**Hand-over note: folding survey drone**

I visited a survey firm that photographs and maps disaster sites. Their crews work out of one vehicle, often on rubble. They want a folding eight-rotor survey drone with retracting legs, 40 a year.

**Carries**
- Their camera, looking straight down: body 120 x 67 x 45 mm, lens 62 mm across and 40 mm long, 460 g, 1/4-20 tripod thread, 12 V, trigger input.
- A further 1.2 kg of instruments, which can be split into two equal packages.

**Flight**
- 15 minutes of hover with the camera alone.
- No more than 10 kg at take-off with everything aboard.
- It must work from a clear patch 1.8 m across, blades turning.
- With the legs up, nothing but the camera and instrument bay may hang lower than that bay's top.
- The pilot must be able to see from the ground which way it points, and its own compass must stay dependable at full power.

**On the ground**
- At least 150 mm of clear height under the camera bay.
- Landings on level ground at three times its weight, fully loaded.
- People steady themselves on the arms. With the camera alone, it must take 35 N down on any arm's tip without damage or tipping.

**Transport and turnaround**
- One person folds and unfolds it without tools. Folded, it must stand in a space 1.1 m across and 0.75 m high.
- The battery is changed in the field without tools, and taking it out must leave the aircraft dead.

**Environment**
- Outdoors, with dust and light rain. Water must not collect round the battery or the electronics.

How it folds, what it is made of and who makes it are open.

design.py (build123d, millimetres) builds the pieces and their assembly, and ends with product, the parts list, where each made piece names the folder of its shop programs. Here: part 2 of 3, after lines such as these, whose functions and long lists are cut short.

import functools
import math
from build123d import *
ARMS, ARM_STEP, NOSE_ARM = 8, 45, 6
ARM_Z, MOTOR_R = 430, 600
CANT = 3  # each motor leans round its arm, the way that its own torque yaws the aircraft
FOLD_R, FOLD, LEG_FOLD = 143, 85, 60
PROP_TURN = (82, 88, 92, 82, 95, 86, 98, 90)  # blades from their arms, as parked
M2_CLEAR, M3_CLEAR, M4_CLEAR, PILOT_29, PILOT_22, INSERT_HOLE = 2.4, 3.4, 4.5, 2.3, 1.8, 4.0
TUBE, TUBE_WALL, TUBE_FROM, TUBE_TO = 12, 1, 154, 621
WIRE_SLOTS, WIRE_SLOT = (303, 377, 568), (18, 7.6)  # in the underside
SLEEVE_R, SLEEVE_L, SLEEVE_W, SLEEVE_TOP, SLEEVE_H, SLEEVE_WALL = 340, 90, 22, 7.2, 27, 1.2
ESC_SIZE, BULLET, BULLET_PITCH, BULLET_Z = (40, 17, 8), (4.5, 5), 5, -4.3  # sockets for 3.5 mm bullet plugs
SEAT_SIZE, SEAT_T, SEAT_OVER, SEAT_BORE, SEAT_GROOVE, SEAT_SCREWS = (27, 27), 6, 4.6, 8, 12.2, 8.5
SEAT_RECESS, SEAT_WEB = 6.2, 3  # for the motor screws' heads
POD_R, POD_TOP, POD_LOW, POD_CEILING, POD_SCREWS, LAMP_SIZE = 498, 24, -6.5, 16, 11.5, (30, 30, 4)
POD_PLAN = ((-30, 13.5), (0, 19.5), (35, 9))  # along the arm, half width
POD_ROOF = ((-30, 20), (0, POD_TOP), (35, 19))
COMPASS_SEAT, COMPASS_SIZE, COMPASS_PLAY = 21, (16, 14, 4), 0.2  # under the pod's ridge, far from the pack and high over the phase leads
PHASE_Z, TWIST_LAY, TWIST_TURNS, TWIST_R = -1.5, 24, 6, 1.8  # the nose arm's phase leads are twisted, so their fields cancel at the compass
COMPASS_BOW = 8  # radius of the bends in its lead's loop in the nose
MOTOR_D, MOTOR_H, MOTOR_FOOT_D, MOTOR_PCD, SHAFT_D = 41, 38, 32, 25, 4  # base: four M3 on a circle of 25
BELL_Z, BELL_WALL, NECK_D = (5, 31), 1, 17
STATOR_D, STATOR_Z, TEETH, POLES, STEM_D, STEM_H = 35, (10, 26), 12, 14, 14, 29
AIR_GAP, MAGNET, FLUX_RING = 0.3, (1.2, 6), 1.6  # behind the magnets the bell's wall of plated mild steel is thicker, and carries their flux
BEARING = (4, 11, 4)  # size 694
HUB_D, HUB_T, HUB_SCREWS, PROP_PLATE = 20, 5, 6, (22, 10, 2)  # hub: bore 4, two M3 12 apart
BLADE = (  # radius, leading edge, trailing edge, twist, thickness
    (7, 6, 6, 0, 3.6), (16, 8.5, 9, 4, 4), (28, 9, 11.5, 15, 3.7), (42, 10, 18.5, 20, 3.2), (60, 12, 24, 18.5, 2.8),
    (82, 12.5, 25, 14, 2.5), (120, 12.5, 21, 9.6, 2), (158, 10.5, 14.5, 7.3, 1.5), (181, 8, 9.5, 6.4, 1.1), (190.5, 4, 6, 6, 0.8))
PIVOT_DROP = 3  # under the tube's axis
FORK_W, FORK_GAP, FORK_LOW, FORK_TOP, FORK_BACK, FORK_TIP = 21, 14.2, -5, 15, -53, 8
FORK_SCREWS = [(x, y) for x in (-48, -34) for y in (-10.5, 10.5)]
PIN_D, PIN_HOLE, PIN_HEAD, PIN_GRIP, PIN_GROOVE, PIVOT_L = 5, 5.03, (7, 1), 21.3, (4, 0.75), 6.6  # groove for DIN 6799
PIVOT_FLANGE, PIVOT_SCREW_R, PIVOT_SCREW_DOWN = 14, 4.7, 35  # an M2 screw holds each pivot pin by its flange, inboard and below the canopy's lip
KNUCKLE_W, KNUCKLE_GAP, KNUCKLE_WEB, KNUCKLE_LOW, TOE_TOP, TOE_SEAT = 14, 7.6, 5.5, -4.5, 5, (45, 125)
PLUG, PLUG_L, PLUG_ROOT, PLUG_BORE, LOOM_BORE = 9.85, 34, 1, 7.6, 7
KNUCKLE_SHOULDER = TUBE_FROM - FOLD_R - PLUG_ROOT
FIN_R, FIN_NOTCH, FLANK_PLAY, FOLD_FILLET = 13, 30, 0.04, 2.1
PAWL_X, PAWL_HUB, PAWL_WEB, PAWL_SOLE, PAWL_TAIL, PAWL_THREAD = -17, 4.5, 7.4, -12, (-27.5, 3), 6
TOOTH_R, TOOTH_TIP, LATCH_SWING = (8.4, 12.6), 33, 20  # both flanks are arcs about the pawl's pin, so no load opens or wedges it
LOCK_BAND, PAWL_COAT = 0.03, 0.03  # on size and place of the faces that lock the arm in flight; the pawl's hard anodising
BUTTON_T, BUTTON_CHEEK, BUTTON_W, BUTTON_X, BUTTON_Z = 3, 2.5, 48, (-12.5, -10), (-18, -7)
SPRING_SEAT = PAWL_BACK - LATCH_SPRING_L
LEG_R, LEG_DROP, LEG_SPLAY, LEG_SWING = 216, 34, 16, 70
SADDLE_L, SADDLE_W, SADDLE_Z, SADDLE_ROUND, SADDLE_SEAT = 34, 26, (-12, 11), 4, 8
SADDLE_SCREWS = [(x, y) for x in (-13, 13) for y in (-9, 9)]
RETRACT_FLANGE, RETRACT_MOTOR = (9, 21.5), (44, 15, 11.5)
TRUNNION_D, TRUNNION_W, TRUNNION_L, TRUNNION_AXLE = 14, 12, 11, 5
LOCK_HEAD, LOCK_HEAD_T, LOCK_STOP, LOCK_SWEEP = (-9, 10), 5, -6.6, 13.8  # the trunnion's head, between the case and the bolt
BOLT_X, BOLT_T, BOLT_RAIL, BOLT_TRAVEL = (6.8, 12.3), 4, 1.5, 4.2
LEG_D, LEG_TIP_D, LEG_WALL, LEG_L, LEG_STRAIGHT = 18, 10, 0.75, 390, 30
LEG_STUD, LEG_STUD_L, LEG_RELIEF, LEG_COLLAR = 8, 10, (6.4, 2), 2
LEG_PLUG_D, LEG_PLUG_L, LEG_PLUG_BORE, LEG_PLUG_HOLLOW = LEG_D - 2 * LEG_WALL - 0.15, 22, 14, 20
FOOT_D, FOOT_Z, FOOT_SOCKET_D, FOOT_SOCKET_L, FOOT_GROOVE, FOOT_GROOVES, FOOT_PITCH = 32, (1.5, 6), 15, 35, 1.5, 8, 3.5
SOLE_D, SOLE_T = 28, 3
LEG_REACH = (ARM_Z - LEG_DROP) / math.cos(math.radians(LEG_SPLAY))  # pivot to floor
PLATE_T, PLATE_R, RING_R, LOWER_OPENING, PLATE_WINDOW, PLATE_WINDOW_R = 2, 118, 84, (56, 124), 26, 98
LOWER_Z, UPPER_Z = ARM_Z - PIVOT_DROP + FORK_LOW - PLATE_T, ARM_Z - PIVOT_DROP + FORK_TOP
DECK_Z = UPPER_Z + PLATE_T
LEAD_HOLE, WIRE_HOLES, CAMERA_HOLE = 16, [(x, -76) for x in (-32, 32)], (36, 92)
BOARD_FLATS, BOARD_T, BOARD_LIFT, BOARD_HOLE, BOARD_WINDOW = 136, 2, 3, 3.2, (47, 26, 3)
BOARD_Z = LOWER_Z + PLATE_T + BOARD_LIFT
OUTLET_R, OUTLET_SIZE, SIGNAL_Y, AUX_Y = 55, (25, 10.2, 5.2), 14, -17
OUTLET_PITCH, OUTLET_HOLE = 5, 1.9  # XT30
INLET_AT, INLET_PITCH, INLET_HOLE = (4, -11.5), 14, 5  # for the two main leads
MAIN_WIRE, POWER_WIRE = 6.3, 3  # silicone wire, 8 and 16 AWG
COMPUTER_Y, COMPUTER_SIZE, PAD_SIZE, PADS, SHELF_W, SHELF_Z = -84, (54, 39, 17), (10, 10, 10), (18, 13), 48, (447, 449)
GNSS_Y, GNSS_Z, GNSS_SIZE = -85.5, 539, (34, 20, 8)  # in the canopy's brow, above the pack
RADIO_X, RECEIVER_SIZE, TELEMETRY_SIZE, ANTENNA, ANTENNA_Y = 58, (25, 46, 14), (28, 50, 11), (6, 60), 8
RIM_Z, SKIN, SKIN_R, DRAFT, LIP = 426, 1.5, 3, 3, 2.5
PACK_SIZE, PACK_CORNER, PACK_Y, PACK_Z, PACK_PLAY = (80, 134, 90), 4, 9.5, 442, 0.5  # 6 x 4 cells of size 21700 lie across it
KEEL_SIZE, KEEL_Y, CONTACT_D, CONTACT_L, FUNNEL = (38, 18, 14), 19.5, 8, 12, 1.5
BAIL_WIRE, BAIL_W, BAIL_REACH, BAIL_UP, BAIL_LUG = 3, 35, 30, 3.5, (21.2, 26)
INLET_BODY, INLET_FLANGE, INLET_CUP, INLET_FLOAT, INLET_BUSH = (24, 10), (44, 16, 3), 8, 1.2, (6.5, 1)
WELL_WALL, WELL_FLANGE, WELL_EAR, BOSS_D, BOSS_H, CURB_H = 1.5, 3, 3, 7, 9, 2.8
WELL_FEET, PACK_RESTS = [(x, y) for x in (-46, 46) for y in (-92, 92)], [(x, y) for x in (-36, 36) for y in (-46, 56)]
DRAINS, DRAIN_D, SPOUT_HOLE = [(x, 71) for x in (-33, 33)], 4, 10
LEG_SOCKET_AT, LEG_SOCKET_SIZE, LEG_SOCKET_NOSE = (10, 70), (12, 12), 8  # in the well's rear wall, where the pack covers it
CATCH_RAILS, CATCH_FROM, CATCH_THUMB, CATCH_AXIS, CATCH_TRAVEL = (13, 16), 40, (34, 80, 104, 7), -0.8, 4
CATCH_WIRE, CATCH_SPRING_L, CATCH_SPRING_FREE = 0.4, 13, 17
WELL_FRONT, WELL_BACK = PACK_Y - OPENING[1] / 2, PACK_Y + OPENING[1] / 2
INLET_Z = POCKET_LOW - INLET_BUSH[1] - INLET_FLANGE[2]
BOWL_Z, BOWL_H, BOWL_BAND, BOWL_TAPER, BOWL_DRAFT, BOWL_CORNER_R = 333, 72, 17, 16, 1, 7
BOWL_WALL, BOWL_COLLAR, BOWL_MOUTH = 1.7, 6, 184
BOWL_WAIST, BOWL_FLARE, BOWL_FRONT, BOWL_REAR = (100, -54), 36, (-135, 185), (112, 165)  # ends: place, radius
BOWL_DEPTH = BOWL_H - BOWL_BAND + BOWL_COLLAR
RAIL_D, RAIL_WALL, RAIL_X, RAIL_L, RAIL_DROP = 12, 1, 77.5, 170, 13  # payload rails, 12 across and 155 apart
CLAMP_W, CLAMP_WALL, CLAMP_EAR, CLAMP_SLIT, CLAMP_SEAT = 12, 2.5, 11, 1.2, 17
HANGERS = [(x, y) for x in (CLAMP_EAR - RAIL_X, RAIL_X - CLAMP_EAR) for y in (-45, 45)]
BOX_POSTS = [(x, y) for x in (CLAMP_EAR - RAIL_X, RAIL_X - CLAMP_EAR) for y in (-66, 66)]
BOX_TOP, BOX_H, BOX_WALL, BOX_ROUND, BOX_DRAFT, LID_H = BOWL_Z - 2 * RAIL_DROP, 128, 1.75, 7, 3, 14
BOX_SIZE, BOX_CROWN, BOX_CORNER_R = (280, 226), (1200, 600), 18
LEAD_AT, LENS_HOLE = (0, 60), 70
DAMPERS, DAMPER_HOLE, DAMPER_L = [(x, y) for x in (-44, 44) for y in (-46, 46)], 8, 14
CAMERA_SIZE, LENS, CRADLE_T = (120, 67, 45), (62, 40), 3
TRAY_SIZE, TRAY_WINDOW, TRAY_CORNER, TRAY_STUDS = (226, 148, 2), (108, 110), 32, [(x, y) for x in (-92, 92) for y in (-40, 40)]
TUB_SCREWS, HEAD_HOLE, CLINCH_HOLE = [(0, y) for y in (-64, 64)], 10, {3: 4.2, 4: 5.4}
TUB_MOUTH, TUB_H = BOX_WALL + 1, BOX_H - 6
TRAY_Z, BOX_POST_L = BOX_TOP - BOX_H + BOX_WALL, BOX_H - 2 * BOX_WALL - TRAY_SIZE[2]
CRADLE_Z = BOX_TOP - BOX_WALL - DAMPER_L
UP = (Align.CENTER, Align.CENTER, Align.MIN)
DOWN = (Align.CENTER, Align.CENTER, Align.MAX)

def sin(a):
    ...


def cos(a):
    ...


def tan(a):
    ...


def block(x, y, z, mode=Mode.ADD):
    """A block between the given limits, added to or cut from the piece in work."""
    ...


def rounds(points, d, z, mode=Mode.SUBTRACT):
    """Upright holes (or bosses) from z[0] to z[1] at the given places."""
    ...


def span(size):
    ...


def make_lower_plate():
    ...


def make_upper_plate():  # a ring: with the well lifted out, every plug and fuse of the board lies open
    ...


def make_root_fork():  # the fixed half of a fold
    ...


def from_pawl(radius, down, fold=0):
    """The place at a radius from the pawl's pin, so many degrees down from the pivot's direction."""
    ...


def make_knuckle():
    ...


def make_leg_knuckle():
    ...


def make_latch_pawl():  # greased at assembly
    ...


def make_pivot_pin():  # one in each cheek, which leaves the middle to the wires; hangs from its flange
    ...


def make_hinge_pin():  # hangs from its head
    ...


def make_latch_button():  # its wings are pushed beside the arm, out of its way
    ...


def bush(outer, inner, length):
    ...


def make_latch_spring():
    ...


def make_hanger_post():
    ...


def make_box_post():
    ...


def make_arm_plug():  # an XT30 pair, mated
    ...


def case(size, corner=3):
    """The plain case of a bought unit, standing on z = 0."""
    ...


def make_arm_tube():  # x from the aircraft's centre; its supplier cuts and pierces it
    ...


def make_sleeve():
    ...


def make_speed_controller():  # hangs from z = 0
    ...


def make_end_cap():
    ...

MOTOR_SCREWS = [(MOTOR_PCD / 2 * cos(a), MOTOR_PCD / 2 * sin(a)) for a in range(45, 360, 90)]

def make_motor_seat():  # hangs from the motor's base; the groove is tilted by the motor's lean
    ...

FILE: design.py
def make_motor_base():
    with BuildPart() as base:
        with BuildSketch(Plane.XZ):
            Polygon((0, 0), (MOTOR_FOOT_D / 2, 0), (MOTOR_D / 2, BELL_Z[0] - 1.5), (MOTOR_D / 2, BELL_Z[0] - 0.5), (MOTOR_D / 2 - 3, BELL_Z[0] - 0.5),
                    (MOTOR_D / 2 - 3, 6), (STEM_D / 2, 6), (STEM_D / 2, STEM_H), (0, STEM_H), align=None)
        revolve(axis=Axis.Z)
        rounds([(0, 0)], BEARING[1] - 2, (0, STEM_H))
        for z in ((0, 1.5 + BEARING[2]), (STEM_H - BEARING[2], STEM_H)):
            rounds([(0, 0)], BEARING[1], z)
        rounds(MOTOR_SCREWS, 3, (0, 6))  # M3
    return base.part


def make_motor_stator():
    with BuildPart() as stator:
        with BuildSketch(Plane.XY.offset(STATOR_Z[0])):
            Circle(STATOR_D / 2)
            Circle(STATOR_D / 2 - 1.2, mode=Mode.SUBTRACT)
            with PolarLocations(STATOR_D / 2, TEETH, 180 / TEETH):
                Rectangle(4, 1.6, mode=Mode.SUBTRACT)
            Circle(STEM_D / 2 + 2.5)
            Circle(STEM_D / 2, mode=Mode.SUBTRACT)
            with PolarLocations(13, TEETH):
                Rectangle(8, 2.4)
        extrude(amount=STATOR_Z[1] - STATOR_Z[0])
        with Locations((0, 0, sum(STATOR_Z) / 2)), PolarLocations(13, TEETH):  # coils
            Box(5.6, 4.8, STATOR_Z[1] - STATOR_Z[0] + 4)
    return stator.part


def make_motor_rotor():
    r, (low, high) = MOTOR_D / 2, BELL_Z
    ring = [(r - BELL_WALL, STATOR_Z[1]), (r - FLUX_RING, STATOR_Z[1]), (r - FLUX_RING, STATOR_Z[0]), (r - BELL_WALL, STATOR_Z[0])]
    with BuildPart() as rotor:
        with BuildSketch(Plane.XZ):
            Polygon((0, 0.3), (3.2, 0.3), (3.2, 1.5), (SHAFT_D / 2, 1.5), (SHAFT_D / 2, STEM_H), (3, STEM_H), (3, high - 1), (r - BELL_WALL, high - 1), *ring,
                    (r - BELL_WALL, low), (r, low), (r, high - 2.6), (r - 0.4, high - 2.3), (r, high - 2), (r, high), (r - 2, high + 1.5), (NECK_D / 2, high + 2.5),
                    (NECK_D / 2, MOTOR_H), (SHAFT_D / 2, MOTOR_H), (SHAFT_D / 2, MOTOR_H + 8), (0, MOTOR_H + 8), align=None)
        revolve(axis=Axis.Z)
        with Locations((0, 0, sum(STATOR_Z) / 2)), PolarLocations(STATOR_D / 2 + AIR_GAP, POLES):  # magnets
            Box(*MAGNET, STATOR_Z[1] - STATOR_Z[0], align=(Align.MIN, Align.CENTER, Align.CENTER))
        with Locations((0, 0, high - 2.3)), PolarLocations(r, POLES):  # vents under the bell's cap
            Box(4 * BELL_WALL, 5, 1.6, mode=Mode.SUBTRACT)
        rounds([(x, 0) for x in (-HUB_SCREWS, HUB_SCREWS)], 3, (MOTOR_H - 6.5, MOTOR_H))  # M3
    return rotor.part


def make_motor_bearing():
    with BuildPart() as bearing:
        add(bush(BEARING[1], BEARING[0], BEARING[2]))
        for z in (0, BEARING[2] - 0.3):  # shields
            add(Pos(0, 0, z) * bush(9.4, 6.4, 0.3), mode=Mode.SUBTRACT)
    return bearing.part


def aerofoil(radius, lead, trail, twist, thick, hand):
    """A cambered section; hand 1 turns anticlockwise."""
    chord, camber = (lead + trail) / cos(twist), 0.035 * min(twist / 6, 1)
    shape = ((1, 0.08), (0.8, 0.5), (0.55, 0.87), (0.3, 1), (0.12, 0.85), (0.03, 0.5))  # place along the chord, thickness
    points = []
    for u, t in [*shape, (0, 0), *[(u, -t) for u, t in shape[::-1]]]:
        y, z = lead / cos(twist) - u * chord, t * thick / 2 + camber * chord * (4 * u * (1 - u) - 0.7)
        points.append(Vector(radius, hand * (y * cos(twist) - z * sin(twist)), HUB_T / 2 + y * sin(twist) + z * cos(twist)))
    return Face(Wire([Edge.make_spline(points, parameters=list(range(len(points)))), Edge.make_line(points[-1], points[0])]))


def propeller(hand):
    with BuildPart() as prop:
        blade = loft([aerofoil(*row, hand) for row in BLADE], mode=Mode.PRIVATE)
        with PolarLocations(0, 2):
            add(blade)
        Cylinder(HUB_D / 2, HUB_T, align=UP)
        rounds([(0, 0)], SHAFT_D, (0, HUB_T))
        rounds([(x, 0) for x in (-HUB_SCREWS, HUB_SCREWS)], 3.2, (0, HUB_T))
    return prop.part


def make_propeller_cw():
    return propeller(-1)


def make_propeller_ccw():
    return propeller(1)


def make_cap_plate():
    with BuildPart() as plate:
        with BuildSketch():
            SlotOverall(*PROP_PLATE[:2])
        extrude(amount=PROP_PLATE[2])
        rounds([(0, 0)], SHAFT_D + 0.4, (0, PROP_PLATE[2]))
        rounds([(x, 0) for x in (-HUB_SCREWS, HUB_SCREWS)], M3_CLEAR, (0, PROP_PLATE[2]))
    return plate.part


def make_lamp_pod():
    with BuildPart() as pod:
        with BuildSketch(Plane.XY.offset(POD_LOW)) as plan:
            Polygon(*[(x, -y) for x, y in POD_PLAN], *POD_PLAN[::-1], align=None)
            fillet(plan.vertices().group_by(Axis.X)[1], 60)
            fillet(plan.vertices().group_by(Axis.X)[0] + plan.vertices().group_by(Axis.X)[-1], 5)
        extrude(amount=POD_TOP - POD_LOW + 1)
        with BuildSketch(Plane.XZ) as side:
            Polygon((-40, POD_LOW), (45, POD_LOW), (45, POD_ROOF[2][1] - 1.5), POD_ROOF[1], (-40, POD_ROOF[0][1] - 1.5), align=None)
            fillet(side.vertices().sort_by(Axis.Y)[-1], 30)
        extrude(amount=25, both=True, mode=Mode.INTERSECT)
        fillet(pod.edges().filter_by(lambda edge: edge.bounding_box().min.Z > 10 and edge.center().Z > 17 and not (abs(edge.center().Y) < 0.1 and abs(edge.center().X) < 10)), 3.5)
        with BuildSketch(Plane.XY.offset(POD_LOW)):  # hollow
            Polygon(*[(x * 0.9, 2.4 - y) for x, y in POD_PLAN], *[(x * 0.9, y - 2.6) for x, y in POD_PLAN[::-1]], align=None)
            Rectangle(8, 2 * POD_PLAN[1][1], mode=Mode.SUBTRACT)  # leaves the bosses for the screws
        extrude(amount=POD_CEILING - POD_LOW, mode=Mode.SUBTRACT)
        block((POD_PLAN[0][0] + 1, POD_PLAN[2][0] - 3), span(TUBE + 2.7), (POD_LOW, TUBE / 2 + 1.2))  # channel for the tube
        block((-40, 45), span(TUBE + 0.3), (POD_LOW, TUBE / 2), Mode.SUBTRACT)
        block(span(COMPASS_SIZE[0] + 2), span(COMPASS_SIZE[1] + 1), (POD_LOW, POD_CEILING), Mode.SUBTRACT)  # way in for the compass
        with BuildSketch(Plane.XY.offset(COMPASS_SEAT)):  # its seat, whose taper leads it in and squares it to the arm
            Rectangle(COMPASS_SIZE[0] + 2 * COMPASS_PLAY, COMPASS_SIZE[1] + 2 * COMPASS_PLAY)
        extrude(amount=POD_CEILING - COMPASS_SEAT, taper=-DRAFT, mode=Mode.SUBTRACT)
        rounds([(0, y) for y in (-POD_SCREWS, POD_SCREWS)], PILOT_29, (POD_LOW, POD_LOW + 12))
    return pod.part


def make_heading_lamp():  # hangs from z = 0
    with BuildPart() as lamp:
        with BuildSketch():
            RectangleRounded(*LAMP_SIZE[:2], 8)
        extrude(amount=-LAMP_SIZE[2])
        rounds([(0, 0)], 14, (-LAMP_SIZE[2] - 2, 0), Mode.ADD)
        rounds([(0, y) for y in (-POD_SCREWS, POD_SCREWS)], M3_CLEAR, (-LAMP_SIZE[2], 0))
    return lamp.part


# ======== Leg


def make_leg_saddle():
    with BuildPart() as saddle:
        block(span(SADDLE_L), span(SADDLE_W), SADDLE_Z)
        fillet(saddle.edges().filter_by(Axis.X).group_by(Axis.Z)[-1], SADDLE_ROUND)
        fillet(saddle.edges().filter_by(lambda edge: abs(edge.center().X) > 1 and edge.center().Z > SADDLE_Z[0] + 1), 1.2)
        block(span(SADDLE_L), span(TUBE + 0.3), (SADDLE_Z[0], TUBE / 2), Mode.SUBTRACT)
        chamfer(saddle.edges().filter_by(Axis.X).group_by(Axis.Z)[0].sort_by(Axis.Y)[1:3], 0.8)
        rounds(SADDLE_SCREWS, 2.9, SADDLE_Z)
        rounds(SADDLE_SCREWS, 4.9, (SADDLE_SEAT, SADDLE_Z[1]))
    return saddle.part


def make_retract_case():  # origin on the leg's pivot
    tube = LEG_DROP - TUBE / 2
    length, width, height = RETRACT_MOTOR
    with BuildPart() as retract:
        with BuildSketch(Plane.XZ):  # cheeks
            Circle(TRUNNION_D / 2)
            Polygon((-TRUNNION_D / 2, 0), (TRUNNION_D / 2, 0), (TRUNNION_D / 2, RETRACT_FLANGE[0]), (-SADDLE_L / 2, RETRACT_FLANGE[0]), align=None)
        extrude(amount=TRUNNION_W / 2 + 4, both=True)
        block(span(SADDLE_L), span(TRUNNION_W + 0.2), (-TRUNNION_D, RETRACT_FLANGE[0]), Mode.SUBTRACT)
        block(span(SADDLE_L), span(SADDLE_W), RETRACT_FLANGE)
        block(span(SADDLE_L), span(TUBE - 0.4), (RETRACT_FLANGE[1], tube))
        with BuildSketch(Plane.YZ.offset(SADDLE_L / 2 + 0.5)):  # motor and lead screw
            with Locations((0, tube - 0.5 - height / 2)):
                RectangleRounded(width, height, 3)
        extrude(amount=length - 0.5)
        block((0, SADDLE_L), span(TUBE - 0.4), (tube - height, tube - 1))
        with BuildSketch(Plane.XZ):  # room for the trunnion's head
            Circle(LOCK_SWEEP)
            with Locations((LOCK_STOP, 0)):
                Rectangle(2 * LOCK_SWEEP, 2 * LOCK_SWEEP, align=(Align.MIN, Align.MIN), mode=Mode.INTERSECT)
        extrude(amount=TRUNNION_W / 2 + 0.1, both=True, mode=Mode.SUBTRACT)
        for rail in (0, BOLT_RAIL):  # guide of the bolt
            block((BOLT_X[0], BOLT_X[1] + BOLT_TRAVEL), span(TRUNNION_W + 0.2 + 2 * rail), (RETRACT_FLANGE[0] + rail, RETRACT_FLANGE[0] + BOLT_T), Mode.SUBTRACT)
        with Locations(Rot(90, 0, 0)):
            Cylinder(TRUNNION_AXLE / 2 + 0.02, SADDLE_W, mode=Mode.SUBTRACT)
        rounds(SADDLE_SCREWS, 2.5, (RETRACT_FLANGE[1] - 7, RETRACT_FLANGE[1]))  # M2.5
    return retract.part


def make_retract_trunnion():  # the leg points to -z
    with BuildPart() as trunnion:
        with Locations(Rot(90, 0, 0)):
            Cylinder(TRUNNION_D / 2, TRUNNION_W)
            Cylinder(TRUNNION_AXLE / 2, TRUNNION_W + 10)
        block(span(TRUNNION_D), span(TRUNNION_W), (-TRUNNION_L, 0))
        with Locations(Rot(0, LEG_SPLAY, 0) * Pos(LOCK_HEAD[0], 0, RETRACT_FLANGE[0])):  # head: one end stops on the case, the bolt slides over the other
            Box(LOCK_HEAD[1] - LOCK_HEAD[0], TRUNNION_W, LOCK_HEAD_T, align=(Align.MIN, Align.CENTER, Align.MAX))
        rounds([(0, 0)], LEG_STUD, (-TRUNNION_L, 1))  # M8
    return trunnion.part


def make_retract_bolt():  # the down-lock: it passes the aircraft's weight from the trunnion into the case, past the lead screw
    with BuildPart() as bolt:
        for rail in (0, BOLT_RAIL):
            block(BOLT_X, span(TRUNNION_W + 2 * rail), (RETRACT_FLANGE[0] + rail + 0.03, RETRACT_FLANGE[0] + BOLT_T - 0.03))
    return bolt.part


def make_leg_plug():  # origin on the collar's top
    plug, end, neck = LEG_PLUG_D / 2, -LEG_COLLAR - LEG_PLUG_L, LEG_RELIEF[0] / 2
    with BuildPart() as body:
        with BuildSketch(Plane.XZ):
            Polygon((0, LEG_STUD_L), (LEG_STUD / 2 - 0.8, LEG_STUD_L), (LEG_STUD / 2, LEG_STUD_L - 0.8), (LEG_STUD / 2, LEG_RELIEF[1]), (neck, LEG_RELIEF[1]), (neck, 0),
                    (LEG_D / 2, 0), (LEG_D / 2, -LEG_COLLAR), (plug, -LEG_COLLAR), (plug, end + 0.5), (plug - 0.5, end), (0, end), align=None)  # M8, with its relief
        revolve(axis=Axis.Z)
        rounds([(0, 0)], LEG_PLUG_BORE, (end, end + LEG_PLUG_HOLLOW))
    return body.part


def make_leg_tube():  # hangs from z = 0
    outer = ((LEG_D / 2, 0), (LEG_D / 2, -LEG_STRAIGHT), (LEG_TIP_D / 2, LEG_STRAIGHT - LEG_L), (LEG_TIP_D / 2, -LEG_L))
    with BuildPart() as tube:
        with BuildSketch(Plane.XZ):
            Polygon(*outer, *[(r - LEG_WALL, z) for r, z in outer[::-1]], align=None)
        revolve(axis=Axis.Z)
    return tube.part


def make_foot():  # origin where the leg's axis meets the floor
    tip = LEG_REACH - TRUNNION_L - LEG_COLLAR - LEG_L
    with BuildPart() as foot:
        rounds([(0, 0)], FOOT_D, FOOT_Z, Mode.ADD)
        fillet(foot.edges().sort_by(Axis.Z)[-1], 1)
        with Locations((0, 0, FOOT_Z[1])), GridLocations(0, FOOT_PITCH, 1, FOOT_GROOVES):
            Box(FOOT_D, FOOT_GROOVE, FOOT_GROOVE, align=DOWN, mode=Mode.SUBTRACT)
        with Locations(Rot(0, -LEG_SPLAY, 0)):
            Cylinder(FOOT_SOCKET_D / 2, FOOT_SOCKET_L, align=UP)
            with Locations((0, 0, tip)):
                Cylinder(LEG_TIP_D / 2 + 0.1, FOOT_SOCKET_L, align=UP, mode=Mode.SUBTRACT)
            with Locations((0, 0, FOOT_SOCKET_L - 0.6)):
                Cone(LEG_TIP_D / 2 + 0.1, LEG_TIP_D / 2 + 0.7, 0.6, align=UP, mode=Mode.SUBTRACT)
        rounds([(0, 0)], SOLE_D + 0.6, (-FOOT_SOCKET_D, SOLE_T))  # recess for the sole
    return foot.part


def make_foot_sole():  # hangs from z = 0
    with BuildPart() as sole:
        Cone(0.42 * SOLE_D, SOLE_D / 2, SOLE_T, align=DOWN)
    return sole.part


# ======== Bowl, rails and camera box


def bowl_plan(inset, corner):
    """Straight flanks that flare toward the nose, between two arcs."""
    x, y = BOWL_WAIST
    flank = [(x + 120 * sin(BOWL_FLARE), y - 120 * cos(BOWL_FLARE)), (x, y), (x, 2 * BOWL_REAR[0])]
    with BuildSketch() as plan:
        Polygon(*flank, *[(-x, y) for x, y in flank[::-1]], align=None)
        if inset:
            offset(amount=-inset, kind=Kind.INTERSECTION)
        for (end, radius), side in ((BOWL_FRONT, 1), (BOWL_REAR, -1)):
            with Locations(Pos(0, end + side * radius) * Rot(0, 0, side * 90)):
                Circle(radius - inset, mode=Mode.INTERSECT)
        fillet(plan.vertices(), corner)
    return plan.sketch


def bowl_body(inset):
    """The bowl as a solid, standing on its mouth. Its collar is bonded into the cap."""
    mouth = BOWL_WALL + BOWL_COLLAR * tan(BOWL_DRAFT) + 0.05 + inset
    levels = ((0, mouth), (BOWL_COLLAR, mouth + BOWL_COLLAR * tan(BOWL_DRAFT)), (BOWL_DEPTH - inset, BOWL_TAPER + inset * 0.7))
    with BuildPart() as body:
        loft([Pos(0, 0, z) * bowl_plan(inward, BOWL_CORNER_R - BOWL_WALL - inset) for z, inward in levels], ruled=True)
        fillet(body.edges().group_by(Axis.Z)[-1], SKIN_R - inset)
    return body.part


def make_bowl():  # stands on its rim, upside down
    with BuildPart() as bowl:
        add(bowl_body(0))
        add(bowl_body(BOWL_WALL), mode=Mode.SUBTRACT)
        rounds(HANGERS, M4_CLEAR, (0, BOWL_DEPTH))
        rounds([LEAD_AT], LEAD_HOLE, (0, BOWL_DEPTH))  # for the camera's leads
        rounds(DRAINS, DRAIN_D + 2, (0, BOWL_DEPTH))
    return bowl.part


def cap_body(inset):
    with BuildPart() as body:
        extrude(bowl_plan(inset, BOWL_CORNER_R - inset), BOWL_BAND - inset, dir=(0, 0, 1), taper=BOWL_DRAFT)
        fillet(body.edges().group_by(Axis.Z)[-1], SKIN_R - inset)
    return body.part


def make_bowl_cap():
    with BuildPart() as cap:
        add(cap_body(0))
        add(cap_body(BOWL_WALL), mode=Mode.SUBTRACT)
        rounds([(0, 0)], BOWL_MOUTH, (0, BOWL_BAND))
    return cap.part


def make_payload_rail():
    return bush(RAIL_D, RAIL_D - 2 * RAIL_WALL, RAIL_L)


def make_rail_clamp():  # hangs from its mounting face, the screw at the origin
    ring = RAIL_D / 2 + CLAMP_WALL
    with BuildPart() as clamp:
        with BuildSketch(Plane.XZ):
            with Locations((CLAMP_EAR, -RAIL_DROP)):
                Circle(ring)
            Polygon((-6, 0), (-6, -RAIL_DROP - ring), (CLAMP_EAR, -RAIL_DROP - ring), (CLAMP_EAR + 4, -RAIL_DROP), (CLAMP_EAR + 4, 0), align=None)
            with Locations((CLAMP_EAR, -RAIL_DROP)):
                Circle(RAIL_D / 2, mode=Mode.SUBTRACT)
                Rectangle(20, CLAMP_SLIT, align=(Align.MAX, Align.CENTER), mode=Mode.SUBTRACT)
        extrude(amount=CLAMP_W / 2, both=True)
        chamfer(clamp.edges().filter_by(GeomType.CIRCLE).filter_by(lambda edge: abs(edge.radius - RAIL_D / 2) < 0.01), 0.5)
        rounds([(0, 0)], M4_CLEAR, (-30, 0))
        with BuildSketch(Plane.XY.offset(-CLAMP_SEAT)):  # takes a screw's head, and keeps a hexagon from turning
            RegularPolygon(3.65, 6, major_radius=False, rotation=30)
        extrude(amount=-10, mode=Mode.SUBTRACT)
    return clamp.part


def box_plan(inset):
    """Four shallow arcs with round corners."""
    with BuildSketch() as plan:
        Rectangle(2 * BOX_SIZE[0], 2 * BOX_SIZE[1])
        for side in (1, -1):
            with Locations(Pos(side * (BOX_SIZE[0] / 2 - BOX_CROWN[0]), 0) * Rot(0, 0, 90)):
                Circle(BOX_CROWN[0] - inset, mode=Mode.INTERSECT)
            with Locations((0, side * (BOX_SIZE[1] / 2 - BOX_CROWN[1]))):
                Circle(BOX_CROWN[1] - inset, mode=Mode.INTERSECT)
        fillet(plan.vertices(), BOX_CORNER_R - inset)
    return plan.sketch


def tray_body(mouth, height, inset):
    """A drafted tray as a solid, standing on its mouth, which is the box's plan less mouth."""
    with BuildPart() as body:
        extrude(box_plan(mouth + inset), height - inset, dir=(0, 0, 1), taper=BOX_DRAFT)
        fillet(body.edges().group_by(Axis.Z)[-1], (BOX_ROUND if mouth else SKIN_R) - inset)
    return body.part


def make_box_lid():  # stands on its rim
    with BuildPart() as lid:
        add(tray_body(0, LID_H, 0))
        add(tray_body(0, LID_H, BOX_WALL), mode=Mode.SUBTRACT)
        rounds(BOX_POSTS, M4_CLEAR, (0, LID_H))
        rounds(DAMPERS, DAMPER_HOLE, (0, LID_H))
        rounds([LEAD_AT], LEAD_HOLE, (0, LID_H))
    return lid.part


def make_box_tub():  # stands on its rim, upside down
    with BuildPart() as tub:
        add(tray_body(TUB_MOUTH, TUB_H, 0))
        add(tray_body(TUB_MOUTH, TUB_H, BOX_WALL), mode=Mode.SUBTRACT)
        rounds(BOX_POSTS, HEAD_HOLE, (0, TUB_H))
        rounds(TUB_SCREWS, M4_CLEAR, (0, TUB_H))
        rounds([(0, 0)], LENS_HOLE, (0, TUB_H))
    return tub.part


def make_payload_tray():  # on the box posts; a further payload is bolted to its studs, on both sides of the camera
    with BuildPart() as tray:
        with BuildSketch() as plan:
            Rectangle(*TRAY_SIZE[:2])
            chamfer(plan.vertices(), TRAY_CORNER)
            fillet(plan.vertices(), 8)
            RectangleRounded(*TRAY_WINDOW, 12, mode=Mode.SUBTRACT)
            with GridLocations(TRAY_SIZE[0] / 2 + TRAY_WINDOW[0] / 2, 0, 2, 1):
                RectangleRounded(34, 56, 10, mode=Mode.SUBTRACT)
        extrude(amount=TRAY_SIZE[2])
        for places, d in ((BOX_POSTS, M4_CLEAR), (TUB_SCREWS, CLINCH_HOLE[4]), (TRAY_STUDS, 4)):
            rounds(places, d, (0, TRAY_SIZE[2]))
    return tray.part


def make_damper():  # hangs from the lid's underside
    neck, low = DAMPER_HOLE / 2, -DAMPER_L - CRADLE_T
    with BuildPart() as damper:
        with BuildSketch(Plane.XZ):
            with BuildLine():
                Polyline((5.5, 0), (neck, 0), (neck, BOX_WALL), (5.5, BOX_WALL), (5, BOX_WALL + 1.5), (2, BOX_WALL + 1.5), (2, low - 1.5), (5, low - 1.5),
                         (5.5, low), (neck, low), (neck, -DAMPER_L), (5.5, -DAMPER_L))
                ThreePointArc((5.5, -DAMPER_L), (8, -DAMPER_L / 2), (5.5, 0))
            make_face()
        revolve(axis=Axis.Z)
    return damper.part


TRIPOD_Z = -CRADLE_T - 0.3 - CAMERA_SIZE[2] / 2  # the camera's back lies under the plate, and can't turn on its screw


def make_camera_cradle():  # hangs from z = 0
    side = CAMERA_SIZE[1] / 2
    with BuildPart() as cradle:
        with BuildSketch():
            RectangleRounded(2 * DAMPERS[-1][0] + 18, 2 * DAMPERS[-1][1] + 18, 9)
            RectangleRounded(64, 52, 12, mode=Mode.SUBTRACT)
        extrude(amount=-CRADLE_T)
        block(span(40), (side, side + 4), (TRIPOD_Z - 12, 0))
        for x in (-20, 17):  # ribs
            with BuildSketch(Plane.YZ.offset(x)):
                Polygon((side, 0), (side, TRIPOD_Z - 12), (side + 4, TRIPOD_Z - 12), (side + 20, -CRADLE_T), (side + 20, 0), align=None)
            extrude(amount=3)
        rounds(DAMPERS, DAMPER_HOLE, (-CRADLE_T, 0))
        with Locations(Pos(0, side, TRIPOD_Z) * Rot(90, 0, 0)):
            Cylinder(3.4, 10, mode=Mode.SUBTRACT)
    return cradle.part


def make_camera():  # looks down; origin at the body's middle
    with BuildPart() as camera:
        Box(*CAMERA_SIZE)
        fillet(camera.edges(), 4)
        low = -CAMERA_SIZE[2] / 2
        rounds([(0, 0)], LENS[0], (low - LENS[1], low), Mode.ADD)
        rounds([(0, 0)], LENS[0] - 16, (low - LENS[1], low - LENS[1] + 3))
        with Locations(Pos(0, CAMERA_SIZE[1] / 2, 0) * Rot(90, 0, 0)):
            Cylinder(6.35 / 2, 7, align=UP, mode=Mode.SUBTRACT)  # tripod thread, 1/4-20
    return camera.part


# ======== Standard parts


def screw(d, length, head, height, key, domed=False):
    with BuildPart() as body:
        Cylinder(head / 2, height, align=UP)
        fillet(body.edges().sort_by(Axis.Z)[-1], height * (0.8 if domed else 0.1))
        Cylinder(d / 2, length, align=DOWN)
        with BuildSketch(Plane.XY.offset(height)):
            RegularPolygon(key / 2, 6, major_radius=False)
        extrude(amount=-height * 0.55, mode=Mode.SUBTRACT)
    return body.part


def button_screw(d, length):  # ISO 7380
    return screw(d, length, *{3: (5.7, 1.65, 2), 4: (7.6, 2.2, 2.5)}[d], domed=True)


def cap_screw(d, length):  # ISO 4762
    return screw(d, length, *{2.5: (4.5, 2.5, 2), 4: (7, 4, 3)}[d])


def tapping_screw(d, length):
    head, height = {2.2: (4.2, 1.83), 2.9: (5.5, 2.41)}[d]
    with BuildPart() as body:
        with BuildSketch(Plane.XZ):
            Polygon((0, -length), (d / 10, -length), (d / 2, 0.8 * d - length), (d / 2, 0), (head / 2, 0), (head / 2, 0.58 * height), (head / 3, height), (0, height), align=None)
        revolve(axis=Axis.Z)
        with Locations((0, 0, height)), PolarLocations(0, 2, angular_range=180):
            Box(head / 2, d / 5, height / 2, align=DOWN, mode=Mode.SUBTRACT)
    return body.part


def pan_screw(d, length):  # ISO 7045
    head, height = {2: (4, 1.6)}[d]
    with BuildPart() as body:
        Cylinder(head / 2, height, align=UP)
        fillet(body.edges().sort_by(Axis.Z)[-1], height / 2)
        Cylinder(d / 2, length, align=DOWN)
        with Locations((0, 0, height)), PolarLocations(0, 2, angular_range=180):
            Box(head / 2, d / 5, height / 2, align=DOWN, mode=Mode.SUBTRACT)
    return body.part


def lock_nut(d):  # ISO 10511
    flats, hexagon, height = {3: (5.5, 2.4, 4)}[d]
    with BuildPart() as nut:
        with BuildSketch():
            RegularPolygon(flats / 2, 6, major_radius=False)
        extrude(amount=hexagon)
        Cylinder(flats / 2 - 0.2, height, align=UP)
        Cylinder(d / 2, height, align=UP, mode=Mode.SUBTRACT)
    return nut.part


def dowel(d, length):  # ISO 2338
    with BuildPart() as pin:
        Cylinder(d / 2, length, align=UP)
        chamfer(pin.edges().filter_by(GeomType.CIRCLE), d / 10)
    return pin.part


def hexagon_bolt(d, length):  # ISO 4017
    flats, height = {4: (7, 2.8)}[d]
    with BuildPart() as bolt:
        with BuildSketch():
            RegularPolygon(flats / 2, 6, major_radius=False)
        extrude(amount=height)
        Cylinder(d / 2, length, align=DOWN)
    return bolt.part


def e_clip():  # DIN 6799, size 4
    with BuildPart() as clip:
        add(bush(9, PIN_GROOVE[0], 0.7))
        block((0, 5), span(3.3), (0, 0.7), Mode.SUBTRACT)
    return clip.part


def clinch_nut(d):
    body, height = {3: (6.3, 1.5), 4: (7.9, 2)}[d]
    with BuildPart() as nut:
        Cylinder(body / 2, height, align=UP)
        Cylinder(CLINCH_HOLE[d] / 2, 0.9, align=DOWN)
        rounds([(0, 0)], d, (-0.9, height))
    return nut.part


def stud(d, length):
    with BuildPart() as body:
        Cylinder(d / 2, length, align=UP)
        chamfer(body.edges().sort_by(Axis.Z)[-1], 0.12 * d)
    return body.part


def thumb_screw(d, length):  # DIN 653, with a rubber washer under its head
    with BuildPart() as body:
        Cylinder(d / 2, length, align=DOWN)
        rounds([(0, 0)], 2 * d, (0, 2), Mode.ADD)
        rounds([(0, 0)], 4 * d, (2, 5.5), Mode.ADD)
        chamfer(body.edges().sort_by(Axis.Z)[-1], 0.5)
    return body.part


def grommet(hole, sheet, wall, lip):
    """For a hole (length, width) in a sheet that lies on z = 0; its flanges are as thick as they stand out."""
    with BuildPart() as body:
        for grow, z, mode in ((0, (0, sheet), Mode.ADD), (lip, (-lip, 0), Mode.ADD), (lip, (sheet, sheet + lip), Mode.ADD), (-wall, (-lip, sheet + lip), Mode.SUBTRACT)):
            with BuildSketch(Plane.XY.offset(z[0])):
                if hole[0] > hole[1]:
                    SlotOverall(hole[0] + 2 * grow, hole[1] + 2 * grow)
                else:
                    Circle(hole[0] / 2 + grow)
            extrude(amount=z[1] - z[0], mode=mode)
    return body.part


def insert(d, length):
    with BuildPart() as body:
        Cylinder(INSERT_HOLE / 2, length, align=DOWN)
        Cylinder(d / 2, length, align=DOWN, mode=Mode.SUBTRACT)
    return body.part


# ======== Places

ALL = range(ARMS)
PLAIN, LEGGED = ALL[::2], ALL[1::2]
FLIP = Rot(180, 0, 0)


def on_arm(k, radius=0, y=0, z=0):
    return Rot(0, 0, k * ARM_STEP) * Pos(radius, y, ARM_Z + z)

def on_fold(k, x=0, y=0, z=0):
    return on_arm(k, FOLD_R + x, y, z - PIVOT_DROP)


def on_pivot(k, side):
    return on_fold(k, 0, side * FORK_W / 2) * Rot(0, -PIVOT_SCREW_DOWN, 0) * Rot(-90 * side, 0, 0)


def on_motor(k, x=0, y=0, z=0):
    return on_arm(k, MOTOR_R, 0, TUBE / 2) * Rot(CANT if k in LEGGED else -CANT, 0, 0) * Pos(x, y, SEAT_OVER + z)


def on_rotor(k, x=0, z=0):
    return on_motor(k) * Rot(0, 0, PROP_TURN[k]) * Pos(x, 0, z)


def on_leg(k, down=0):
    return on_arm(k, LEG_R, 0, -LEG_DROP) * Rot(0, -LEG_SPLAY, 0) * Pos(0, 0, -down)


def on_clamp(x, y, z, flipped=False):
    return Pos(x, y, z) * Rot(0, 0, 0 if x > 0 else 180) * Rot(180 * flipped, 0, 0)


def aux_side(k):
    """The side of its power outlet on which an arm's throttle socket lies, opposite the second signal socket."""
    return -1 if k == 4 else 1


def point(place, at=(0, 0, 0)):
    return [round(v, 4) for v in (place * Pos(*at)).position]


def way(place, along):
    return [round(v, 6) for v in ((place * Pos(*along)).position - place.position).normalized()]


def names(piece, first, last=None):
    return [f"{piece}-{n}" for n in range(first, (last or first) + 1)]


def share(piece, index, count):
    """The copies of a piece that belong to one arm or leg."""
    return names(piece, index * count + 1, (index + 1) * count)


def cable(d, finish, place, *points):
    """A lead through (body, point, direction), given in the frame of place."""
    return {"d": d, "finish": finish, "through": [[body, point(place, at), way(place, along)] for body, at, along in points]}


def arm_leads(k):
    arm, place, out, side = f"arm {k + 1}", on_arm(k), (1, 0, 0), aux_side(k)
    top, edge, slots, power_z, wall = BOARD_Z + BOARD_T - ARM_Z, BOARD_FLATS / 2, WIRE_SLOTS, -1, (TUBE_WALL - TUBE) / 2
    esc, socket_z, pair = [SLEEVE_R + x for x in span(ESC_SIZE[0] + 2 * BULLET[1])], BULLET_Z - TUBE / 2, POWER_WIRE / 2 + 0.05

    def through_fold(y, z, y_fork=None):
        """Between the two pivot pins, with the bow that the fold takes up; y and z are the wire's place in the loom."""
        up = z - power_z
        inlet = [("frame", (FOLD_R + FORK_BACK + 3, y_fork, up / 3), out), ("frame", (FOLD_R - 32, y, 2.5 + up), (1, 0, 0.4))] if y_fork else []
        return [*inlet, ("frame", (FOLD_R - 14, y, 9.5 + 1.5 * up), out), ("frame", (FOLD_R - 3, y, 3.5 + 1.3 * up), (1, 0, -1)),
                (arm, (FOLD_R + KNUCKLE_WEB + 3, y, z), out), (arm, (TUBE_FROM + PLUG_L + 6, y, z), out)]

    def to_controller(y, z, x, end):
        return [(arm, (slots[0] + x - 13, y, z), out), (arm, (slots[0] + x, y, wall), (1, 0, -0.8)), (arm, end, (1, 0, -0.1))]

    def phase_run(n):
        """From slot to slot. The nose arm's three are twisted evenly in a jig, and laced at both ends with cord"""
        ends, whole = (slots[1] + 18, slots[2] - 18), 360 * TWIST_TURNS
        if k != NOSE_ARM:
            return [(arm, (x, 2 * pair * n, PHASE_Z), out) for x in ends]
        run = []
        for a in range(0, whole + 1, 45):
            y, z = TWIST_R * sin(a + 120 * n), TWIST_R * cos(a + 120 * n)
            if a in (0, whole):
                run.append((arm, (ends[a // whole], y, PHASE_Z + z), out))
            else:
                run.append((arm, (sum(ends) / 2 + TWIST_LAY * (a - whole / 2) / 360, y, PHASE_Z + z), (TWIST_LAY / math.tau, z, -y)))
        return run

    leads = []
    for pole, colour in ((-1, "red"), (1, "black")):
        start = ("frame", (OUTLET_R + OUTLET_SIZE[0], pole * OUTLET_PITCH / 2, top + OUTLET_SIZE[2] / 2), out)
        leads.append(cable(POWER_WIRE, f"{colour} plastic", place, start, *through_fold(pair * pole, power_z, 2 * pole),
                           *to_controller(pair * pole, power_z, 0.5, (esc[0], pole * BULLET_PITCH / 2, socket_z))))
    start = ("frame", (edge, side * SIGNAL_Y, top + 1.5), out)
    leads.append(cable(1.2, "white plastic", place, start, *through_fold(2 * side, 1.4, 5 * side), *to_controller(0, 1.4, 4.6, (esc[0] + BULLET[1], 0, socket_z + 2.6))))
    for n in (-1, 0, 1):  # phases: in the slots two lie side by side, and the third behind them
        x, y, entry = 2.4 if n else -2.4, pair * n, 135 + 10 * n
        leads.append(cable(POWER_WIRE, "black rubber", place, (arm, (esc[1], BULLET_PITCH * n, socket_z), (1, 0, 0.1)), (arm, (slots[1] + x, y, wall), (1, 0, 0.8)), *phase_run(n),
                           (arm, (slots[2] - x, y, wall), (1, 0, -0.9)), (arm, (slots[2] + 11 - 1.4 * y, 6 + 0.4 * y, -11), (0.7, 1, 0.1)),
                           (arm, (slots[2] + 15 - 2 * y, 17 + y / 2, 0.5), (0.2, 0.2, 1)), (arm, (MOTOR_R + 18.5 * cos(entry), 18.5 * sin(entry), 12.3), (0.5, -0.5, 1))))
    cores = {"red": -1, "black": 1, "white": 0} if k in LEGGED else {"red": -0.5, "black": 0.5} if k == NOSE_ARM else {}
    slot, end, low = (slots[0], LEG_R + SADDLE_L / 2 + RETRACT_MOTOR[0], -12) if k in LEGGED else (slots[2], POD_R + LAMP_SIZE[0] / 2, POD_LOW - 3.5)
    turn, bow = slot - 5.6, (-2.5 - low) / 2
    for colour, y in cores.items():
        if k in LEGGED:  # to the retract
            run = [((slot - 45, y - 3, -2.5), out), ((turn - bow, y, -2.5), out), ((turn, y, low + bow), (0, 0, -1)), ((turn - bow, y, low), (-1, 0, 0))]
        else:  # to the lamp: over the twisted phases, and out of the slot beyond them
            run = [((slots[1], -3, 2 + y), out), ((slot - 4, -3, 2 + y), out), ((slot + 4.5 + y, -2.5, wall), (0, 0, -1)), ((slot - 1, y - 4, low - 1 - y), (-1, 0, 0))]
        leads.append(cable(0.9, f"{colour} plastic", place, ("frame", (edge, AUX_Y + 1.25 * y, top + 1.5), out), *through_fold(0.9 * y - 1.5, 1.6 + 0.4 * y, y - 5),
                           *[(arm, *p) for p in run], (arm, (end, y, low), (-1, 0, 0))))
    if k == NOSE_ARM:  # from the flight computer to the compass, the same way, and up into the pod beside the lamp
        computer = (COMPUTER_SIZE[1] / 2 - COMPUTER_Y, 0, SHELF_Z[1] + PAD_SIZE[2] + 6 - ARM_Z)
        loop = [("frame", (computer[0] + x * COMPASS_BOW, 0.4, computer[2] + z * COMPASS_BOW), along)  # it pays out as the arm folds
                for x, z, along in ((2, 1, out), (3, 0, (0, 0, -1)), (2.3, -1.7, (0, 0, -1)))]
        leads.append(cable(2, "black rubber", place, ("frame", computer, out), *loop, *through_fold(0.4, 2.2),
                           (arm, (slots[1], 0, 3), out), (arm, (slot - 2, 0, 3), out), (arm, (slot + 4, 0, 0.5), (1, 0, -1)), (arm, (slot + 6.5, -1, wall), (0, -0.3, -1)),
                           (arm, (slot - 2, -8, -14), (-1, -0.3, 0)), (arm, (end + 14, -9, -14), (-1, 0, 0)), (arm, (end + 3, -9, -3), (0, 0, 1)),
                           (arm, (end + 1, -9, 7), (-0.5, 0, 1)), (arm, (POD_R + 5, -3, COMPASS_SEAT - COMPASS_SIZE[2]), (-0.6, 0.3, 1))))
    return leads


def body_leads():
    here, edge, top, side, down = Location(), BOARD_FLATS / 2, BOARD_Z + BOARD_T + 1.5, COMPUTER_SIZE[0] / 2 - 1, (0, 0, -1)
    computer, camera = SHELF_Z[1] + PAD_SIZE[2] + COMPUTER_SIZE[2] / 2, CRADLE_Z + TRIPOD_Z

    def lead(d, *points, finish="black rubber"):
        return cable(d, finish, here, *[("frame", *p) for p in points])

    def to_computer(s, n, rise):
        """Up past the gusset of the well, and into one of the three sockets on that side."""
        return [((s * 37.5, COMPUTER_Y + rise, computer - 9), (s * 0.1, -0.2, 1)), ((s * side, COMPUTER_Y + 11 * n, computer), (-s, 0, 0))]

    def to_camera(x, socket):
        return [((x, LEAD_AT[1], BOWL_Z + 10), down), ((x, LEAD_AT[1], BOX_TOP - 14), down), ((socket / 2, 62, camera), (socket, 0, 0)), ((socket, CAMERA_SIZE[1] / 2, camera), (0, -1, 0))]

    return [
        *[lead(MAIN_WIRE, ((x, KEEL_Y, PACK_Z + INLET_Z - INLET_CUP), down), ((x, KEEL_Y + 8, BOWL_Z + 42), down), ((x + INLET_AT[0] / 2, 4, BOWL_Z + 16), (0, -1, 0)),
               ((x + INLET_AT[0], INLET_AT[1] - 8, BOWL_Z + 42), (0, 0, 1)), ((x + INLET_AT[0], INLET_AT[1], LOWER_Z - 10), (0, 0, 1)), ((x + INLET_AT[0], INLET_AT[1], BOARD_Z), (0, 0, 1)),
               finish=f"{colour} plastic") for x, colour in zip(span(INLET_PITCH), ("red", "black"))],  # their loop lets the plug float, and the well be lifted out
        *[lead(2.2, ((s * edge, AUX_Y, top), (s, 0, 0)), ((s * 76, -27, top + 4), (-s * 0.2, -1, 0.5)), ((s * 62, -48, UPPER_Z - 3), (-s, -1, 0.1)), ((s * 44, -63, UPPER_Z - 2), (-s, -0.7, 0)),
               ((s * 36.5, -69, DECK_Z + 3), (0, -0.2, 1)), *to_computer(s, 1, 13)) for s in (1, -1)],
        *[lead(2, ((s * RADIO_X, -size[1] / 2, LOWER_Z - 7), (0, -1, 0)), ((s * 46, -56, LOWER_Z - 9), (-s * 0.6, -1, 0)), ((s * 34, -75, LOWER_Z + 1), (0, 0, 1)),
               ((s * 34, -74, DECK_Z), (0, 0, 1)), *to_computer(s, 0, 4)) for s, size in ((1, TELEMETRY_SIZE), (-1, RECEIVER_SIZE))],
        lead(2, ((GNSS_SIZE[0] / 2, GNSS_Y, GNSS_Z + 3), (1, 0, 0)), ((GNSS_SIZE[0] / 2 + 9, GNSS_Y - 1, GNSS_Z - 8), down), ((38, COMPUTER_Y - 10, computer + 12), down),
             ((side, COMPUTER_Y - 11, computer), (-1, 0, 0))),
        lead(2.4, ((LEG_SOCKET_AT[0], edge, top), (0, 1, 0)), ((LEG_SOCKET_AT[0], 81, DECK_Z - 3), (0, 0, 1)), ((LEG_SOCKET_AT[0], 81, DECK_Z + 8), (0, 0, 1)),
             ((LEG_SOCKET_AT[0], WELL_BACK + WELL_WALL + 8, PACK_Z + LEG_SOCKET_AT[1] - LEG_SOCKET_SIZE[0] / 2), (0, 0, 1))),
        lead(2, ((-AUX_Y, edge, top), (0, 1, 0)), ((24, 86, top + 2), (0.9, 0.7, 0)), ((*CAMERA_HOLE, LOWER_Z + 1), (0, -0.1, -1)), ((24, 76, BOWL_Z + BOWL_H - 3), (-0.6, -0.6, -1)), *to_camera(2, 45)),
        lead(2, ((-side, COMPUTER_Y - 11, computer), (-1, 0, 0)), ((-37, COMPUTER_Y - 7, computer - 9), (0.2, 0.8, -1)), ((-30, -75, DECK_Z), down), ((-30, -76, LOWER_Z + 1), down),
             ((-26, -45, BOWL_Z + 55), (0, 1, -0.5)), ((-18, 35, BOWL_Z + 36), (0.4, 1, -0.2)), *to_camera(-2, -45)),
    ]


def propeller_name(k):
    return f"Propeller {'CCW' if k in LEGGED else 'CW'}-{k // 2 + 1}"


def knuckle_name(k):
    return f"{'Leg knuckle' if k in LEGGED else 'Knuckle'}-{k // 2 + 1}"


def put(copies, direction=None, travel=30, **more):
    step = {"put": [copies] if isinstance(copies, str) else list(copies)}
    return step | ({"from": list(direction), "travel": travel} if direction else {}) | more


ABOVE, BELOW = (0, 0, 1), (0, 0, -1)


def arm_steps(k):
    n, out, across, lean = k + 1, way(on_arm(k), (1, 0, 0)), way(on_arm(k), (0, 1, 0)), way(on_motor(k), ABOVE)
    (left, right), screws, back = share("Pivot pin", k, 2), share("Pivot screw, thread lock", k, 2), [-v for v in across]
    return [
        {"group": f"motor {n}", "steps": [put(f"Motor seat-{n}"), put([f"Motor base-{n}", f"Motor stator-{n}", f"Motor rotor-{n}", *share("Motor bearing", k, 2)], lean),
                                          put(share("Motor screw, thread lock", k, 4), [-v for v in lean])]},
        {"group": f"arm {n}", "steps": [
            put(knuckle_name(k)), put(f"Loom sleeve-{n}", out, 48), put(f"Arm tube-{n}", out, 45), put(share("Slot grommet", k, 3), BELOW, 10),
            put(f"Speed controller-{n}", BELOW), put(f"Sleeve-{n}", out, 340), put(f"End cap-{n}", out, 55),
            put(f"@motor {n}", ABOVE), put(share("Seat screw, thread lock", k, 2), BELOW)]},
        put(f"Latch spring-{n}", out, 16), put(f"Latch pawl-{n}", ABOVE),
        put(f"@arm {n}", path=[[12 * v for v in out], [0, 0, -3], [30 * v for v in out]]),
        put([left, f"Hinge pin-{n}"], across, 24), put(screws[0], across, 10), put(right, back, 10), put(screws[1], back, 10), put(f"Pin clip-{n}", ABOVE, 10),
        put(f"Latch button-{n}", BELOW, 15), put(f"Latch screw, thread lock-{n}", BELOW),
    ]


def leg_steps(k):
    n, down = k // 2 + 1, way(on_leg(k), BELOW)
    return [put(f"Leg saddle-{n}", ABOVE), put([f"Retract case-{n}", f"Retract trunnion-{n}", f"Retract bolt-{n}"], BELOW), put(share("Saddle screw, thread lock", n - 1, 4), ABOVE, 35),
            put(f"Leg plug-{n}", down), put(f"Leg tube-{n}", down, 35), put(f"Foot-{n}", down, 40), put(f"Foot sole-{n}", BELOW, 10)]


def rail_steps(i):
    hung, box = share("Rail clamp", i, 2), share("Rail clamp", i + 2, 2)
    return [{"group": f"rail {i + 1}", "steps": [put(f"Payload rail-{i + 1}"), put(hung[0], (0, -1, 0), 60), put(hung[1], (0, 1, 0), 60), put(box[0], (0, -1, 0), 40), put(box[1], (0, 1, 0), 40),
                                                 put(share("Box bolt, nylon patch", i, 2), ABOVE)]},
            put(f"@rail {i + 1}", BELOW), put(share("Hanger screw, nylon patch", i, 2), BELOW, 35)]


def rotor_steps(k):
    lean = way(on_motor(k), ABOVE)
    return [put(propeller_name(k), lean), put(f"Cap plate-{k + 1}", lean), put(share("Cap screw, thread lock", k, 2), lean)]


def made(folder, material, finish):
    return {"folder": folder, "material": material, "finish": finish}


def bought(name, finish, grams, material, **more):
    return {"bought": name, "finish": finish, "grams": grams, "material": material} | more


def tapped(d, pitch, points, z, male=False):
    return [{"male": male, "d": d, "pitch": pitch, "from": [x, y, z[0]], "to": [x, y, z[1]]} for x, y in points]


def lock_face(x, z, y, coat=0):
    """A round face of the flight lock, held close; coat is what anodising adds to its diameter."""
    return {"at": point(Pos(x, y, z)), "size": [coat - LOCK_BAND, coat + LOCK_BAND], "position": LOCK_BAND}


def lock_tolerances():
    """The flanks are measured from the pin holes. At assembly each pawl must drop fully home, with its arm open and folded."""
    cheek, wall, side, hole = (KNUCKLE_W + KNUCKLE_GAP) / 4, (FORK_W + FORK_GAP) / 4, KNUCKLE_W / 2, PIN_HOLE / 2
    fine, flank = {"general": "ISO 2768-fH"}, TOOTH_TIP + LATCH_SWING / 2
    knuckles = fine | {"datums": [[0, side, PIN_D], [0, cheek, hole], [PAWL_X, cheek, hole]],
                       "features": [lock_face(PAWL_X, hole, cheek), lock_face(*from_pawl(TOOTH_R[1] + FLANK_PLAY, flank), cheek)]}
    return {
        "Knuckle": knuckles, "Leg knuckle": knuckles,
        "Latch pawl": fine | {"datums": [[PAWL_X, side, PAWL_SOLE + 1], [PAWL_X, 0, hole]], "features": [lock_face(*from_pawl(TOOTH_R[1], flank), 0, PAWL_COAT)]},
        "Root fork": fine | {"features": [{"at": [x, wall, hole], "size": "H7", "position": LOCK_BAND} for x in (0, PAWL_X)]},
    }


def pose(rotors=None, locks=None, legs=None, latches=None, folds=None):
    move = {}
    for k in ALL:
        if rotors is not None:
            move[f"rotor {k + 1}"] = 360 * rotors * (1 if k in LEGGED else -1)
        if locks is not None and k in LEGGED:
            move[f"leg lock {k // 2 + 1}"] = locks * BOLT_TRAVEL
        if legs is not None and k in LEGGED:
            move[f"leg {k // 2 + 1}"] = legs * LEG_SWING
        if latches is not None:
            move[f"latch {k + 1}"] = latches * LATCH_SWING
        if folds is not None:
            move[f"fold {k + 1}"] = folds * (LEG_FOLD if k in LEGGED else FOLD)
    return move


if __name__ == "__main__":
    fork, plain_knuckle, leg_knuckle, pivot = make_root_fork(), make_knuckle(), make_leg_knuckle(), make_pivot_pin()
    pawl, button, spring, lock_bolt, sole = make_latch_pawl(), make_latch_button(), make_latch_spring(), make_retract_bolt(), make_foot_sole()
    tube, sleeve, controller, end_cap, seat = make_arm_tube(), make_sleeve(), make_speed_controller(), make_end_cap(), make_motor_seat()
    base, stator, rotor, bearing = make_motor_base(), make_motor_stator(), make_motor_rotor(), make_motor_bearing()
    prop_cw, prop_ccw, prop_plate = make_propeller_cw(), make_propeller_ccw(), make_cap_plate()
    saddle, retract, trunnion, leg_plug, leg_tube, foot = make_leg_saddle(), make_retract_case(), make_retract_trunnion(), make_leg_plug(), make_leg_tube(), make_foot()
    hanger, box_post, rail, clamp, damper, arm_plug = make_hanger_post(), make_box_post(), make_payload_rail(), make_rail_clamp(), make_damper(), make_arm_plug()
    m3 = {length: button_screw(3, length) for length in (8, 10, 12, 16)}
    m4x10, m4x25, m25x25, m2x4 = button_screw(4, 10), cap_screw(4, 25), cap_screw(2.5, 25), pan_screw(2, 4)
    nut3, bolt, pin, clip, brass, spacer, pad = lock_nut(3), hexagon_bolt(4, 25), make_hinge_pin(), e_clip(), insert(3, 5), bush(6, 3.2, BOARD_LIFT), case(PAD_SIZE, 1)
    loom, slot_grommet = bush(PLUG_BORE - 0.04, LOOM_BORE, KNUCKLE_SHOULDER + PLUG_L + 4 - KNUCKLE_WEB), grommet(WIRE_SLOT, TUBE_WALL, 0.6, 0.7)
    lead_grommet, plug_bush = grommet((LEAD_HOLE, LEAD_HOLE), PLATE_T, 2, 1.5), grommet((INLET_BUSH[0],) * 2, INLET_FLANGE[2], INLET_BUSH[0] / 2 - 1.6, INLET_BUSH[1])
    board_top, camera_z, spring_y, spring_z = BOARD_Z + BOARD_T, CRADLE_Z + TRIPOD_Z, CATCH_FROM - CATCH_SPRING_L, FORK_LOW - PLATE_T / 2
    bail_z, tray_top = PACK_Z + PACK_SIZE[2] + BAIL_UP, TRAY_Z + TRAY_SIZE[2]

    assembly = Compound(children=[
        Pos(0, 0, LOWER_Z) * make_lower_plate(),  # Lower plate-1
        Pos(0, 0, UPPER_Z) * make_upper_plate(),  # Upper plate-1
        *[Pos(x, y, UPPER_Z) * FLIP * clinch_nut(3) for x, y in WELL_FEET],  # Deck nut
        *[on_fold(k) * fork for k in ALL],  # Root fork
        *[on_fold(k, x, y, FORK_LOW - PLATE_T) * FLIP * m3[8] for k in ALL for x, y in FORK_SCREWS],  # Fork screw, thread lock
        *[on_fold(k, x, y, FORK_TOP + PLATE_T) * m3[8] for k in ALL for x, y in FORK_SCREWS],  # Fork screw, thread lock
        *[on_pivot(k, side) * pivot for k in ALL for side in (1, -1)],  # Pivot pin
        *[on_pivot(k, side) * Pos(-PIVOT_SCREW_R, 0, PIN_HEAD[1]) * m2x4 for k in ALL for side in (1, -1)],  # Pivot screw, thread lock
        *[on_fold(k, PAWL_X, FORK_W / 2) * Rot(-90, 0, 0) * pin for k in ALL],  # Hinge pin
        *[on_fold(k, PAWL_X, FORK_W / 2 - PIN_GRIP) * Rot(90, 0, 0) * Rot(0, 0, -90) * clip for k in ALL],  # Pin clip
        *[on_fold(k) * pawl for k in ALL],  # Latch pawl
        *[on_fold(k) * button for k in ALL],  # Latch button
        *[on_fold(k, PAWL_X, 0, PAWL_SOLE - BUTTON_T) * FLIP * m3[8] for k in ALL],  # Latch screw, thread lock
        *[on_fold(k, SPRING_SEAT, 0, spring_z) * Rot(0, 90, 0) * spring for k in ALL],  # Latch spring
        *[on_fold(k) * plain_knuckle for k in PLAIN],  # Knuckle
        *[on_fold(k) * leg_knuckle for k in LEGGED],  # Leg knuckle
        *[on_arm(k, FOLD_R + KNUCKLE_WEB) * Rot(0, 90, 0) * loom for k in ALL],  # Loom sleeve
        *[on_arm(k) * tube for k in ALL],  # Arm tube
        *[on_arm(k, x, 0, -TUBE / 2) * slot_grommet for k in ALL for x in WIRE_SLOTS],  # Slot grommet
        *[on_arm(k, SLEEVE_R, 0, -TUBE / 2) * controller for k in ALL],  # Speed controller
        *[on_arm(k, SLEEVE_R) * sleeve for k in ALL],  # Sleeve
        *[on_arm(k, TUBE_TO) * end_cap for k in ALL],  # End cap
        *[on_motor(k) * Rot(0, 0, 180 * (k in LEGGED)) * seat for k in ALL],  # Motor seat
        *[on_arm(k, MOTOR_R + x, 0, -TUBE / 2) * FLIP * m3[16] for k in ALL for x in (-SEAT_SCREWS, SEAT_SCREWS)],  # Seat screw, thread lock
        *[on_motor(k) * base for k in ALL],  # Motor base
        *[on_motor(k) * stator for k in ALL],  # Motor stator
        *[on_motor(k, z=z) * bearing for k in ALL for z in (1.5, STEM_H - BEARING[2])],  # Motor bearing
        *[on_rotor(k) * rotor for k in ALL],  # Motor rotor
        *[on_motor(k, x, y, -SEAT_WEB) * FLIP * m3[8] for k in ALL for x, y in MOTOR_SCREWS],  # Motor screw, thread lock
        *[on_rotor(k, 0, MOTOR_H) * prop_cw for k in PLAIN],  # Propeller CW
        *[on_rotor(k, 0, MOTOR_H) * prop_ccw for k in LEGGED],  # Propeller CCW
        *[on_rotor(k, 0, MOTOR_H + HUB_T) * prop_plate for k in ALL],  # Cap plate
        *[on_rotor(k, x, MOTOR_H + HUB_T + PROP_PLATE[2]) * m3[12] for k in ALL for x in (-HUB_SCREWS, HUB_SCREWS)],  # Cap screw, thread lock
        on_arm(NOSE_ARM, POD_R) * make_lamp_pod(),  # Lamp pod-1
        on_arm(NOSE_ARM, POD_R, 0, POD_LOW) * make_heading_lamp(),  # Heading lamp-1
        on_arm(NOSE_ARM, POD_R, 0, COMPASS_SEAT) * FLIP * case(COMPASS_SIZE, 2),  # Compass-1
        *[on_arm(NOSE_ARM, POD_R, y, POD_LOW - LAMP_SIZE[2]) * FLIP * tapping_screw(2.9, 13) for y in (-POD_SCREWS, POD_SCREWS)],  # Lamp screw
        *[on_arm(k, LEG_R) * saddle for k in LEGGED],  # Leg saddle
        *[on_arm(k, LEG_R + x, y, SADDLE_SEAT) * m25x25 for k in LEGGED for x, y in SADDLE_SCREWS],  # Saddle screw, thread lock
        *[on_arm(k, LEG_R, 0, -LEG_DROP) * retract for k in LEGGED],  # Retract case
        *[on_leg(k) * trunnion for k in LEGGED],  # Retract trunnion
        *[on_arm(k, LEG_R, 0, -LEG_DROP) * lock_bolt for k in LEGGED],  # Retract bolt
        *[on_leg(k, TRUNNION_L) * leg_plug for k in LEGGED],  # Leg plug
